We run servers in open tanks of dielectric liquid that boils at the processor and condenses above it.
We need a passive boiler plate for each processor: no ports, no pumped loop. Positions are X, Y in mm from the centre of the processor's lid.

1. Heat: 300 W continuous from a 72 x 51 mm lid. The fluorinated bath boils at 50 to 61 °C near 1 bar. The lid must stay below 80 °C.
2. Mount: narrow 3647-contact socket. M4 studs at (0, ±34), (47, -34) and (-47, 34). Guide posts of 7.0 mm at (-47, -34) and 8.0 mm at (47, 34). The plate must fit one way only.
3. Clamping: each stud has 4 mm of thread above a shoulder. The socket's springs give 0.8 to 1.3 kN in all once the shoulders are drawn up to 0.2 to 0.5 mm above the lid. Our technicians use a T30 key at 1.4 N m. Nothing may yield.
4. Processor carrier: its two hooks catch ledges 4.5 mm above the lid, in end faces 108 mm apart. Each hook is 55 mm wide and 3 mm high and reaches 0.8 mm inward.
5. Room: 110 x 80 mm in plan and 20 mm above the lid, with fasteners backed off. Apart from the studs, posts and hooks, socket parts stand up to 0.5 mm above the lid outside a central 85 x 60 mm.
6. Contact face: flat within 0.05 mm, free and clamped. Deliver it with thermal interface material applied.
7. Mass: 400 g at most, as the board carries it.
8. Tank hygiene: nothing may drop into the tank when the plate is undone, and nothing may leach or shed into the liquid.
9. Handling: laying the plate face down must not touch the boiling surface.
10. Volume and price: 1,000 a year, at 70 dollars or less each.

The designer's answer:

**Getting 300 W into a still liquid**

The heat sets the first size. Above some flux a vapour film covers a boiling surface and dries it out. For porous copper in this kind of liquid I take 20 W/cm² as my ceiling, to be confirmed in the tank. 300 W then needs at least 15 cm².

A plain copper floor is the cheapest surface. Even 69 x 49 mm of it would see only 8.9 W/cm², so it need not dry out. But smooth copper has few places where bubbles start, so it runs hotter above the boiling point, and the bath may already be at 61 °C with the lid limited to 80 °C. I choose a porous copper layer, sintered from fine mesh and 60% open, whose pores hold vapour and draw liquid in. At 53 x 42 mm it has 22.3 cm² and sees 13.5 W/cm² on average. The peak over the die must still be worked out and held under the ceiling. It is 0.5 mm thick.

Solder or glue could fill the pores, and flux could leach. So the layer is sintered straight onto copper at 900 °C, under a weight, with no filler. That decides much of the rest: whatever carries the layer must be copper, must go through the furnace, and comes out soft, at about 60 MPa yield.

**One plate or two**

A single copper part is the obvious layout. If I copy the final shape in solid copper, its 59 cm³ weighs about 527 g, against 400 g allowed. A flat copper plate over the full outline can be about 5.3 mm thick within the mass limit. Its bending stiffness across the short span is 115 GPa x 108 x 5.3³/12, or 154 N m². It would also put the nut seats and hook ledges in soft metal.

So I put copper only where heat runs. A copper spreader, 83 x 57 x 5 mm, sits in a recess under an aluminium 6061-T6 frame. At mid-length of the frame's ends, each end section has a second moment of about 1,000 mm⁴. Frame and spreader, bending side by side, give about 141 + 99 = 240 N m². A rim 3 mm high round the window does much of this: without it each end drops to about 640 mm⁴. The rim adds 10 g.

The frame is 108 x 78 mm and 8 mm thick, with a 69 x 49 mm window. The recess is 4 mm deep, so the contact face stands 1 mm below the frame and clears the socket parts. The layer lies 6.5 mm below the rim's top, which protects it face down. The price is a 7 mm wall round the boiling surface, which may hinder the exchange of vapour and liquid.

Across the spreader's 5 mm the mean drop is 300 x 0.005/(390 x 0.00223) = 1.7 K. This ignores the hotter patch over the die.

**Holding copper to aluminium without bending it**

The clamp force goes from the nuts through the frame to the spreader's border, 7 mm wide at the ends and 4 mm along the sides. 1,300 N on roughly 1,300 mm² is 1 MPa, which soft copper bears easily.

Four M2.5 x 6 screws from below only keep the two together. Their heads sit 0.5 mm below the contact face, and the lid overlaps each by 1 mm, so none can fall out in service. I tighten them to 0.2 N m, about 400 N each. Under the head that is 400/9.3 = 43 MPa, below the copper's yield, but half the friction would double it to 86 MPa, above yield. The torque must come down to about 0.13 N m, which keeps even that case at 56 MPa. The light torque also lets the metals slip as they warm: over 40 K the difference at a screw is 0.011 mm, and the holes give 0.2 mm.

**Nuts that cannot fall in the tank**

The socket has its own springs, so I add none. Each nut is a flanged sleeve in 17-4PH stainless with a T30 recess. Its tip lands on the stud's shoulder, 0.3 mm above the contact plane, so the springs set the load and not the technician's torque.

The nut must rise clear of 4 mm of thread and still stay in the frame. A retainer under the frame does this, in a counterbore 6 mm deep. An ordinary circlip for a 6 mm shank needs over 10 mm of room, and the recess wall is only 5.1 mm from the middle nuts' axes. A round-wire snap ring fits a 7.8 mm counterbore and leaves 1.2 mm of wall. It lets the nut rise 4.9 mm.

An acetal washer keeps the turning flange off the nickel. At 325 N a nut it sees 325/28.4 = 11.5 MPa.

The guide holes are 7.5 and 8.5 mm. The 8.0 mm post cannot enter the smaller one, so the plate fits one way. A groove in each end, 1 mm deep and 3.5 mm high, takes the carrier's hooks.

**Making a thousand a year for 70 dollars**

At this volume a casting die would be spread over few parts, and the recess, holes and grooves would still need milling. I mill the frame from plate in two set-ups. Its inside corners are round, and the grooves end in a 10 mm radius to suit a T-slot cutter. It is brushed and nickel plated with the threads plugged, so no bare aluminium lies against copper.

The spreader is cut from plate, faced and drilled. Its screw seats and final skim wait until after firing. The layer is laser-cut under nitrogen to stay clean, and the washers are laser-cut from sheet. The nuts are turned, grooved and tapped from bar bought already aged, then the recess is milled. Screws, snap rings and grease are bought.

The grease patch is 51 x 36 x 0.1 mm, or 184 mm³. That just covers the lid at 0.05 mm, so little should squeeze into the bath.

Assembly follows the furnace:

1. Tack the layer to the spreader at its five dimples and fire the pair.
2. Counterbore and skim the contact face dry, with the layer covered, then wash.
3. Lower the frame on and fit the screws from below.
4. Add washers and nuts from above and snap the rings on from below.
5. Check flatness, print the grease and cover it.

**Check against the brief**

1. Lid below 80 °C at 300 W: to be tested. Grease and copper take about 2.4 K on average; the boiling surface takes the rest. Test it in the attitude in which the boards hang, because of the window's walls.
2. Mount, one way only: met, with 0.5 mm on diameter at each post and 0.5 mm of interference the wrong way round. The web outside the larger hole is only 0.75 mm. It carries no clamp load but can be dented, so the frame must be widened: 79 mm would give 1.25 mm.
3. Clamping: the tip height is met in nominal size, at 0.3 mm plus the grease film. The tolerances of spreader, frame, washer and shank are still to be set, within 0.15 mm in all. "Nothing may yield" is met by calculation for the nuts, which are to be tested at 1.4 N m before release, but not yet for the screws' copper seats, which need the lower torque of 0.13 N m. The nuts' 1.4 N m can press the tip on the shoulder with about 1.4/(0.2 x 0.004) = 1,750 N, and more if the thread is slippery. Over the 8.7 mm² left under the ring groove that is 200 MPa. The whole torque would add 78 MPa of shear there, which makes √(200² + 3 x 78²) = 241 MPa in all. Annealed 303 has nothing left at that stress, so the nuts are of the dearer 17-4PH stainless, aged to H1025, which yields at about 1,000 MPa. With half the friction the thrust doubles to 3,500 N, and the stress is still only about 430 MPa.
4. Carrier hooks: met, with ledges 4.5 mm above the contact face and 56 mm of full-depth groove for the 55 mm hooks.
5. Room: met. The plan is 108 x 78 mm of 110 x 80, and the height is 17.3 mm of 20 with the nuts fully raised. The frame's underside is 1 mm above the contact face, and the socket parts reach 0.5 mm. Outside the spreader only the nut tips reach lower, onto the studs' shoulders.
6. Flat within 0.05 mm: to be tested, free and clamped. I estimate about 0.01 mm of lift over the die when clamped and warm. Grease applied: met.
7. Mass: met, at about 320 g (frame 96, spreader 209, the rest 15).
8. Nothing drops: met for the nuts, which stay on their rings. The screws rely on the lid beneath them. That stays open: either the buyer agrees to keep the processor clipped to the plate over the tank, or the screws need a lock. Nothing leaches or sheds: to be tested, above all for grease and acetal.
9. Face down: met, with 6.5 mm to spare.
10. 70 dollars: not costed; quotes for 1,000 a year must settle it before release. The aluminium frame, stock plate and sheet, bought small parts and the absence of dies serve it; the nuts' dearer, harder steel does not.

design.py (build123d, millimetres) builds the pieces and their assembly, and ends with product, the parts list, where each made piece names the folder of its shop programs. Its other words: bodies: what moves as one, the first standing still; joins: how the copies of a body hold; joints: a tree, each at 0 in the pose drawn; flexible: thin and springy; stops: copies that meet at the end of a range; order: each copy with the way it comes from, and how far; show: about six seconds of the product at work; prop: only held or worked on; part_of: the larger machine; yearly: how many are made in a year; spec: the ratings, loads, sizes and flows of such a product; tools: tool points with their payload.

FILE: design.py
"""Copper boiler plate for two-phase immersion cooling of a 300 W server processor."""
from math import asin, cos, degrees, radians, sqrt

from build123d import *


# Frame
FRAME_L, FRAME_W, FRAME_T, FRAME_R = 108, 78, 8, 0.5
RIM_L, RIM_W, RIM_H, RIM_R = 80, 58, 3, 2
WINDOW_L, WINDOW_W, WINDOW_R = 69, 49, 2
EDGE_BREAK = 0.2
RECESS_DEPTH, RECESS_PLAY = 4, 0.8  # takes the spreader

# A groove in each end takes the hooks of the LGA3647 processor carrier
CARRIER_GRIP = 4.5  # from the contact face to the ledge that the hooks catch
GROOVE_L, GROOVE_H, GROOVE_DEPTH, GROOVE_R = 56, 3.5, 1, 10

# Narrow LGA3647 mount: four M4 studs and two guide posts
MOUNT_X, MOUNT_Y = 47, 34
NUT_PLACES = [(0, -MOUNT_Y), (0, MOUNT_Y), (MOUNT_X, -MOUNT_Y), (-MOUNT_X, MOUNT_Y)]  # in tightening order
GUIDE_HOLES = {(-MOUNT_X, -MOUNT_Y): 7.5, (MOUNT_X, MOUNT_Y): 8.5}  # the large post can't enter the small hole
NUT_HOLE_D, COUNTERBORE_D, COUNTERBORE_DEPTH = 6.3, 7.8, 6

# Spreader and boiling layer
SPREADER_L, SPREADER_W, SPREADER_T, SPREADER_R = 83, 57, 5, 3
LAYER_L, LAYER_W, LAYER_T = 53, 42, 0.5
TACK_D, TACK_DEPTH, TACK_PITCH = 1.5, 0.1, 10

# Four ISO 4762 M2.5 x 6 screws hold the spreader, from below, under the ends of the rim
SCREW_D, SCREW_PITCH, SCREW_L, SCREW_Y = 2.5, 0.45, 6, 18
SCREW_HEAD_D, SCREW_HEAD_H, SCREW_KEY, SCREW_KEY_DEPTH = 4.5, 2.5, 2, 1.1
SCREW_HOLE_D, SCREW_SEAT_D, SCREW_SEAT_DEPTH = 2.9, 5, 3
TAP_DEPTH, CORE_DEPTH = 4.8, 5.5

# Captive nut
HEAD_D, HEAD_H, HEAD_R = 7.5, 2.8, 0.8
FLANGE_D, FLANGE_T, ROOT_R = 9, 0.8, 0.2
SHANK_D, SHANK_L = 6, 9.2
DRIVE_A, DRIVE_B, LOBE_R, LOBES = 5.6, 4.05, 0.56, 6  # ISO 10664 no. 30 (T30)
DRIVE_DEPTH = 2.2
THREAD_D, THREAD_PITCH = 4, 0.7  # M4, on the socket's stud
LEAD_IN = 0.2  # small, to leave a land that bottoms on the stud's shoulder
BACK_OFF_TURNS = 6  # these take a nut off 4 mm of stud

# Thrust washer, and the DIN 7993 A6 ring in its groove
WASHER_D, WASHER_BORE, WASHER_T = 9.2, 6.3, 0.5
RING_WIRE, RING_GAP, RING_GROOVE_R, RING_FROM_END = 0.8, 1.5, 0.5, 1.4

# Grease patch, and the LGA3647 processor under it
GREASE_L, GREASE_W, GREASE_T = 51, 36, 0.1  # just enough to cover the lid at 0.05
PACKAGE_L, PACKAGE_W, PACKAGE_T = 76, 56.5, 1.5
LID_L, LID_W, LID_T, LID_R = 72, 51, 3, 2

# Ratings: 13.5 W/cm2 on the layer; the socket's own springs set the load, in newtons
WATTS, CLAMP_LOAD = 300, 1300

FRAME_H = FRAME_T + RIM_H
RECESS_L, RECESS_W, RECESS_R = SPREADER_L + RECESS_PLAY, SPREADER_W + RECESS_PLAY, SPREADER_R + RECESS_PLAY / 2
LEDGE_H = CARRIER_GRIP - (SPREADER_T - RECESS_DEPTH)
SCREW_X = (RIM_L + WINDOW_L) / 4
SCREW_PLACES = [(x, y) for x in (-SCREW_X, SCREW_X) for y in (-SCREW_Y, SCREW_Y)]
TACK_PLACES = [(0, 0), *[(x * TACK_PITCH / 2, y * TACK_PITCH / 2) for x in (-1, 1) for y in (-1, 1)]]

# Heights of the stack
GREASE_Z = PACKAGE_T + LID_T
SPREADER_Z = GREASE_Z + GREASE_T
SCREW_Z = SPREADER_Z + SCREW_SEAT_DEPTH
LAYER_Z = SPREADER_Z + SPREADER_T
FRAME_Z = LAYER_Z - RECESS_DEPTH
WASHER_Z = FRAME_Z + FRAME_T
NUT_Z = WASHER_Z + WASHER_T
RING_Z = NUT_Z - SHANK_L + RING_FROM_END

# A nut rises until its ring meets the edge of the hole: about 1 more than the stud needs
NUT_FLOAT = round(FRAME_Z + COUNTERBORE_DEPTH - RING_Z - sqrt(RING_WIRE**2 - (NUT_HOLE_D - SHANK_D)**2) / 2, 2)


def drive_outline(inset=0.0):
    """The six-lobe outline as arcs (start, middle, end), anticlockwise, moved inward by inset."""
    half, z = 180 / LOBES, Axis.Z
    lobe, root = DRIVE_A / 2 - LOBE_R, DRIVE_B / 2
    along = lobe * cos(radians(half))
    flute_r = (lobe**2 + root**2 - 2 * root * along - LOBE_R**2) / (2 * (LOBE_R + along - root))
    flute = Vector(root + flute_r, 0).rotate(z, half)
    meet = Vector(lobe, 0) + (flute - Vector(lobe, 0)).normalized() * (LOBE_R - inset)
    before = Vector(meet.X, -meet.Y)
    pair = [(before, Vector(DRIVE_A / 2 - inset, 0), meet),
            (meet, Vector(root - inset, 0).rotate(z, half), before.rotate(z, 2 * half))]
    return [[p.rotate(z, 2 * half * k) for p in arc] for k in range(LOBES) for arc in pair]


def make_frame():
    """Stiff plate with a raised rim round the boiling window; the underside is z = 0."""
    with BuildPart() as frame:
        with BuildSketch():
            RectangleRounded(FRAME_L, FRAME_W, FRAME_R)
        extrude(amount=FRAME_T)
        with Locations(*NUT_PLACES), Locations(Rot(X=180)):
            CounterBoreHole(NUT_HOLE_D / 2, COUNTERBORE_D / 2, COUNTERBORE_DEPTH, FRAME_T)
        for place, diameter in GUIDE_HOLES.items():
            with Locations(place):
                Hole(diameter / 2)
        levels = frame.edges().group_by(Axis.Z)
        chamfer(levels[0] + levels[-1], EDGE_BREAK)
        with BuildSketch(Plane.XY.offset(FRAME_T)):
            RectangleRounded(RIM_L, RIM_W, RIM_R)
        extrude(amount=RIM_H)
        with BuildSketch():
            RectangleRounded(WINDOW_L, WINDOW_W, WINDOW_R)
        extrude(amount=FRAME_H, mode=Mode.SUBTRACT)
        chamfer(frame.edges().group_by(Axis.Z)[-1], EDGE_BREAK)
        with BuildSketch():
            RectangleRounded(RECESS_L, RECESS_W, RECESS_R)
        extrude(amount=RECESS_DEPTH, mode=Mode.SUBTRACT)
        with Locations(Pos(Z=RECESS_DEPTH)), Locations(*SCREW_PLACES), Locations(Rot(X=180)):
            CounterBoreHole((SCREW_D - SCREW_PITCH) / 2, SCREW_D / 2, TAP_DEPTH, CORE_DEPTH)
        with BuildSketch(Plane.XY.offset(LEDGE_H)):
            with GridLocations(FRAME_L + 2 * (GROOVE_R - GROOVE_DEPTH), 0, 2, 1):
                SlotCenterToCenter(GROOVE_L, 2 * GROOVE_R, rotation=90)
        extrude(amount=GROOVE_H, mode=Mode.SUBTRACT)
    return frame.part


def make_spreader():
    """Copper plate that carries the heat from the lid to the layer; the contact face is z = 0."""
    with BuildPart() as spreader:
        with BuildSketch():
            RectangleRounded(SPREADER_L, SPREADER_W, SPREADER_R)
        extrude(amount=SPREADER_T)
        with Locations(*SCREW_PLACES), Locations(Rot(X=180)):
            CounterBoreHole(SCREW_HOLE_D / 2, SCREW_SEAT_D / 2, SCREW_SEAT_DEPTH, SPREADER_T)
        chamfer(spreader.edges().group_by(Axis.Z)[0], EDGE_BREAK)
    return spreader.part


def make_boiling_layer():
    """Porous copper on which the liquid boils, with five dimples where it is tacked to the spreader."""
    with BuildPart() as layer:
        with BuildSketch():
            Rectangle(LAYER_L, LAYER_W)
        extrude(amount=LAYER_T)
        with Locations(Pos(Z=LAYER_T)), Locations(*TACK_PLACES):
            Hole(TACK_D / 2, TACK_DEPTH)
    return layer.part


def make_captive_nut():
    """Flanged M4 sleeve nut with a T30 recess; the flange bears at z = 0."""
    with BuildPart() as nut:
        with BuildSketch(Plane.XZ) as section:
            Polygon((THREAD_D / 2, -SHANK_L), (SHANK_D / 2, -SHANK_L), (SHANK_D / 2, 0), (FLANGE_D / 2, 0),
                    (FLANGE_D / 2, FLANGE_T), (HEAD_D / 2, FLANGE_T), (HEAD_D / 2, HEAD_H), (THREAD_D / 2, HEAD_H), align=None)
            tip, underside, shoulder, top = (row.sort_by(Axis.X) for row in section.vertices().group_by(Axis.Y))
            fillet(top[-1], HEAD_R)
            fillet([underside[0], shoulder[0]], ROOT_R)
            chamfer(tip, LEAD_IN)
            with Locations(((SHANK_D - RING_WIRE) / 2 + RING_GROOVE_R, RING_FROM_END - SHANK_L)):
                Circle(RING_GROOVE_R, mode=Mode.SUBTRACT)
        revolve(axis=Axis.Z)
        with BuildSketch(Plane.XY.offset(HEAD_H)):
            with BuildLine():
                for arc in drive_outline():
                    ThreePointArc(*arc)
            make_face()
        extrude(amount=-DRIVE_DEPTH, mode=Mode.SUBTRACT)
    return nut.part


def make_thrust_washer():
    """Keeps the turning flange off the frame's plating."""
    with BuildPart() as washer:
        with BuildSketch():
            Circle(WASHER_D / 2)
            Circle(WASHER_BORE / 2, mode=Mode.SUBTRACT)
        extrude(amount=WASHER_T)
    return washer.part


def make_snap_ring():
    """Open wire ring that keeps the nut in the frame; the middle of the wire is z = 0."""
    gap = degrees(2 * asin(RING_GAP / SHANK_D))
    with BuildPart() as ring:
        Torus(SHANK_D / 2, RING_WIRE / 2, major_angle=360 - gap, rotation=(0, 0, gap / 2))
    return ring.part


def make_screw():
    """Socket cap screw; the head bears at z = 0."""
    with BuildPart() as screw:
        with BuildSketch():
            Circle(SCREW_HEAD_D / 2)
        extrude(amount=SCREW_HEAD_H)
        with BuildSketch():
            Circle(SCREW_D / 2)
        extrude(amount=-SCREW_L)
        with BuildSketch(Plane.XY.offset(SCREW_HEAD_H)):
            RegularPolygon(SCREW_KEY / 2, 6, major_radius=False)
        extrude(amount=-SCREW_KEY_DEPTH, mode=Mode.SUBTRACT)
    return screw.part


def make_grease_patch():
    """Printed on the contact face."""
    with BuildPart() as patch:
        with BuildSketch():
            Rectangle(GREASE_L, GREASE_W)
        extrude(amount=GREASE_T)
    return patch.part


def make_processor():
    """The lidded package that the plate cools; it belongs to the server."""
    with BuildPart() as processor:
        with BuildSketch():
            Rectangle(PACKAGE_L, PACKAGE_W)
        extrude(amount=PACKAGE_T)
        with BuildSketch(Plane.XY.offset(PACKAGE_T)):
            RectangleRounded(LID_L, LID_W, LID_R)
        extrude(amount=LID_T)
    return processor.part


if __name__ == "__main__":
    nut, washer, ring, screw = make_captive_nut(), make_thrust_washer(), make_snap_ring(), make_screw()
    assembly = Compound(children=[
        Location((0, 0, FRAME_Z)) * make_frame(),  # Frame-1
        Location((0, 0, SPREADER_Z)) * make_spreader(),  # Spreader-1
        Location((0, 0, LAYER_Z)) * make_boiling_layer(),  # Boiling layer-1
        *[Location((x, y, SCREW_Z), (180, 0, 0)) * screw for x, y in SCREW_PLACES],  # Screw
        *[Location((x, y, WASHER_Z)) * washer for x, y in NUT_PLACES],  # Thrust washer
        *[Location((x, y, NUT_Z)) * nut for x, y in NUT_PLACES],  # Captive nut
        *[Location((x, y, RING_Z)) * ring for x, y in NUT_PLACES],  # Snap ring
        Location((0, 0, GREASE_Z)) * make_grease_patch(),  # Grease patch-1
        Location((0, 0, 0)) * make_processor(),  # Processor-1
    ])

NUTS = dict(enumerate(NUT_PLACES, 1))
UP, DOWN = [0, 0, 1], [0, 0, -1]
MIDDLE, CORNERS = (1, 2), (3, 4)


def back_off(pair, turns):
    move = {f"nut {n}.turn": 360 * turns for n in pair} | {f"nut {n}.slide": THREAD_PITCH * turns for n in pair}
    return {"move": move, "seconds": 1.5}


product = {
    "name": "Copper boiler plate for two-phase immersion cooling",
    "yearly": 1000,
    "part_of": "immersion-cooled server with an LGA3647 socket",
    "pieces": {
        # The nickel keeps the aluminium off the copper; the bath is no electrolyte
        "Frame": {"folder": "frame", "material": "aluminium 6061-T6", "finish": "brushed nickel"},
        "Spreader": {"folder": "spreader", "material": "copper", "finish": "copper"},
        "Boiling layer": {"folder": "boiling_layer", "material": "copper", "finish": "matt copper"},
        # Tightened to only 0.2 N m, so that frame and spreader slip as they warm and the contact face stays flat
        "Screw": {"bought": f"ISO4762 M{SCREW_D}x{SCREW_L}", "material": "stainless steel 304", "finish": "stainless steel"},
        # Annealed 303 would be at its yield under the ring groove at 1.4 N m
        "Captive nut": {"folder": "captive_nut", "material": "stainless steel 17-4PH H1025", "finish": "stainless steel"},
        "Thrust washer": {"folder": "thrust_washer", "material": "acetal (POM)", "finish": "black plastic"},
        "Snap ring": {"bought": f"round wire snap ring DIN 7993 A{SHANK_D}, on a shaft {SHANK_D}, wire {RING_WIRE}, stainless",
                      "material": "stainless spring steel 301", "finish": "stainless steel", "grams": 0.07, "flexible": True},
        # A grey paste, screened by extraction in the bath's liquid; drawn as printed, before the clamp spreads it
        "Grease patch": {"bought": f"thermal grease patch {GREASE_L} x {GREASE_W} x {GREASE_T}, 6 W/mK, immersion grade",
                         "material": "thermal grease", "finish": "grey plastic", "grams": 0.45},
        "Processor": {"bought": f"LGA3647 server processor {WATTS} W", "prop": True,
                      "material": "copper", "finish": "nickel", "grams": 110},
    },
    "bodies": {"frame": ["Frame-1"], **{f"nut {n}": [f"Captive nut-{n}", f"Snap ring-{n}"] for n in NUTS}},
    "joins": [
        # Tacked at its dimples, then sintered onto the spreader under a weight, in the brazing furnace at 900 C.
        ["Boiling layer-1", "Spreader-1", "braze"],
        ["Grease patch-1", "Spreader-1", "glue"],
        # In the server the nuts clamp the plate on the lid, against the socket's springs
        ["Grease patch-1", "Processor-1", "rests"],
        *[[f"Snap ring-{n}", f"Captive nut-{n}", "snap"] for n in NUTS],
    ],
    # Each nut turns freely in the frame and floats between its flange and its ring. In the server it screws
    # onto a stud of the socket and locks on the stud's shoulder at 1.4 N m; the studs are left out
    "joints": [{"name": f"nut {n}", "type": "turn-slide", "on": "frame", "moves": f"nut {n}",
                "at": [x, y, NUT_Z], "axis": UP, "range": [0, NUT_FLOAT]} for n, (x, y) in NUTS.items()],
    "stops": [
        *[{"joint": f"nut {n}.slide", "at": 0, "between": [f"Captive nut-{n}", f"Thrust washer-{n}"]} for n in NUTS],
        *[{"joint": f"nut {n}.slide", "at": NUT_FLOAT, "between": [f"Snap ring-{n}", "Frame-1"]} for n in NUTS],
    ],
    "order": [
        # The boiler is fired, skimmed and washed before it meets the frame
        {"group": "boiler", "steps": [{"put": ["Spreader-1"]}, {"put": ["Boiling layer-1"], "from": UP, "travel": 10}]},
        {"put": ["@boiler"]},
        {"put": ["Frame-1"], "from": UP, "travel": 15},
        {"put": [f"Screw-{n}" for n, _ in enumerate(SCREW_PLACES, 1)], "from": DOWN, "travel": 15},
        {"put": [f"Thrust washer-{n}" for n in NUTS], "from": UP, "travel": 10},
        {"put": [f"Captive nut-{n}" for n in NUTS], "from": UP, "travel": 15},
        {"put": [f"Snap ring-{n}" for n in NUTS], "from": DOWN, "travel": 10},
        {"put": ["Grease patch-1"], "from": DOWN, "travel": 10},
        {"put": ["Processor-1"], "from": DOWN, "travel": 10},
    ],
    # The corner nuts are undone first and tightened last.
    "show": [back_off(CORNERS, BACK_OFF_TURNS), back_off(MIDDLE, BACK_OFF_TURNS), back_off(MIDDLE, 0), back_off(CORNERS, 0)],
    # The plate lies in an open bath of dielectric liquid: it has no ports, passages or loop.
    "spec": {
        "size": [FRAME_L, FRAME_W, None],
        "watts": WATTS,
        "grams": 320,
        "mates": [[f"Captive nut-{n}", "M4"] for n in NUTS],
        "swap": {"pull": UP, "grip": "Frame-1", "tools": True, "undo": [f"Captive nut-{n}" for n in NUTS]},
        "loads": [{"on": f"Captive nut-{n}", "newtons": CLAMP_LOAD / len(NUTS), "way": DOWN} for n in NUTS],
    },
}
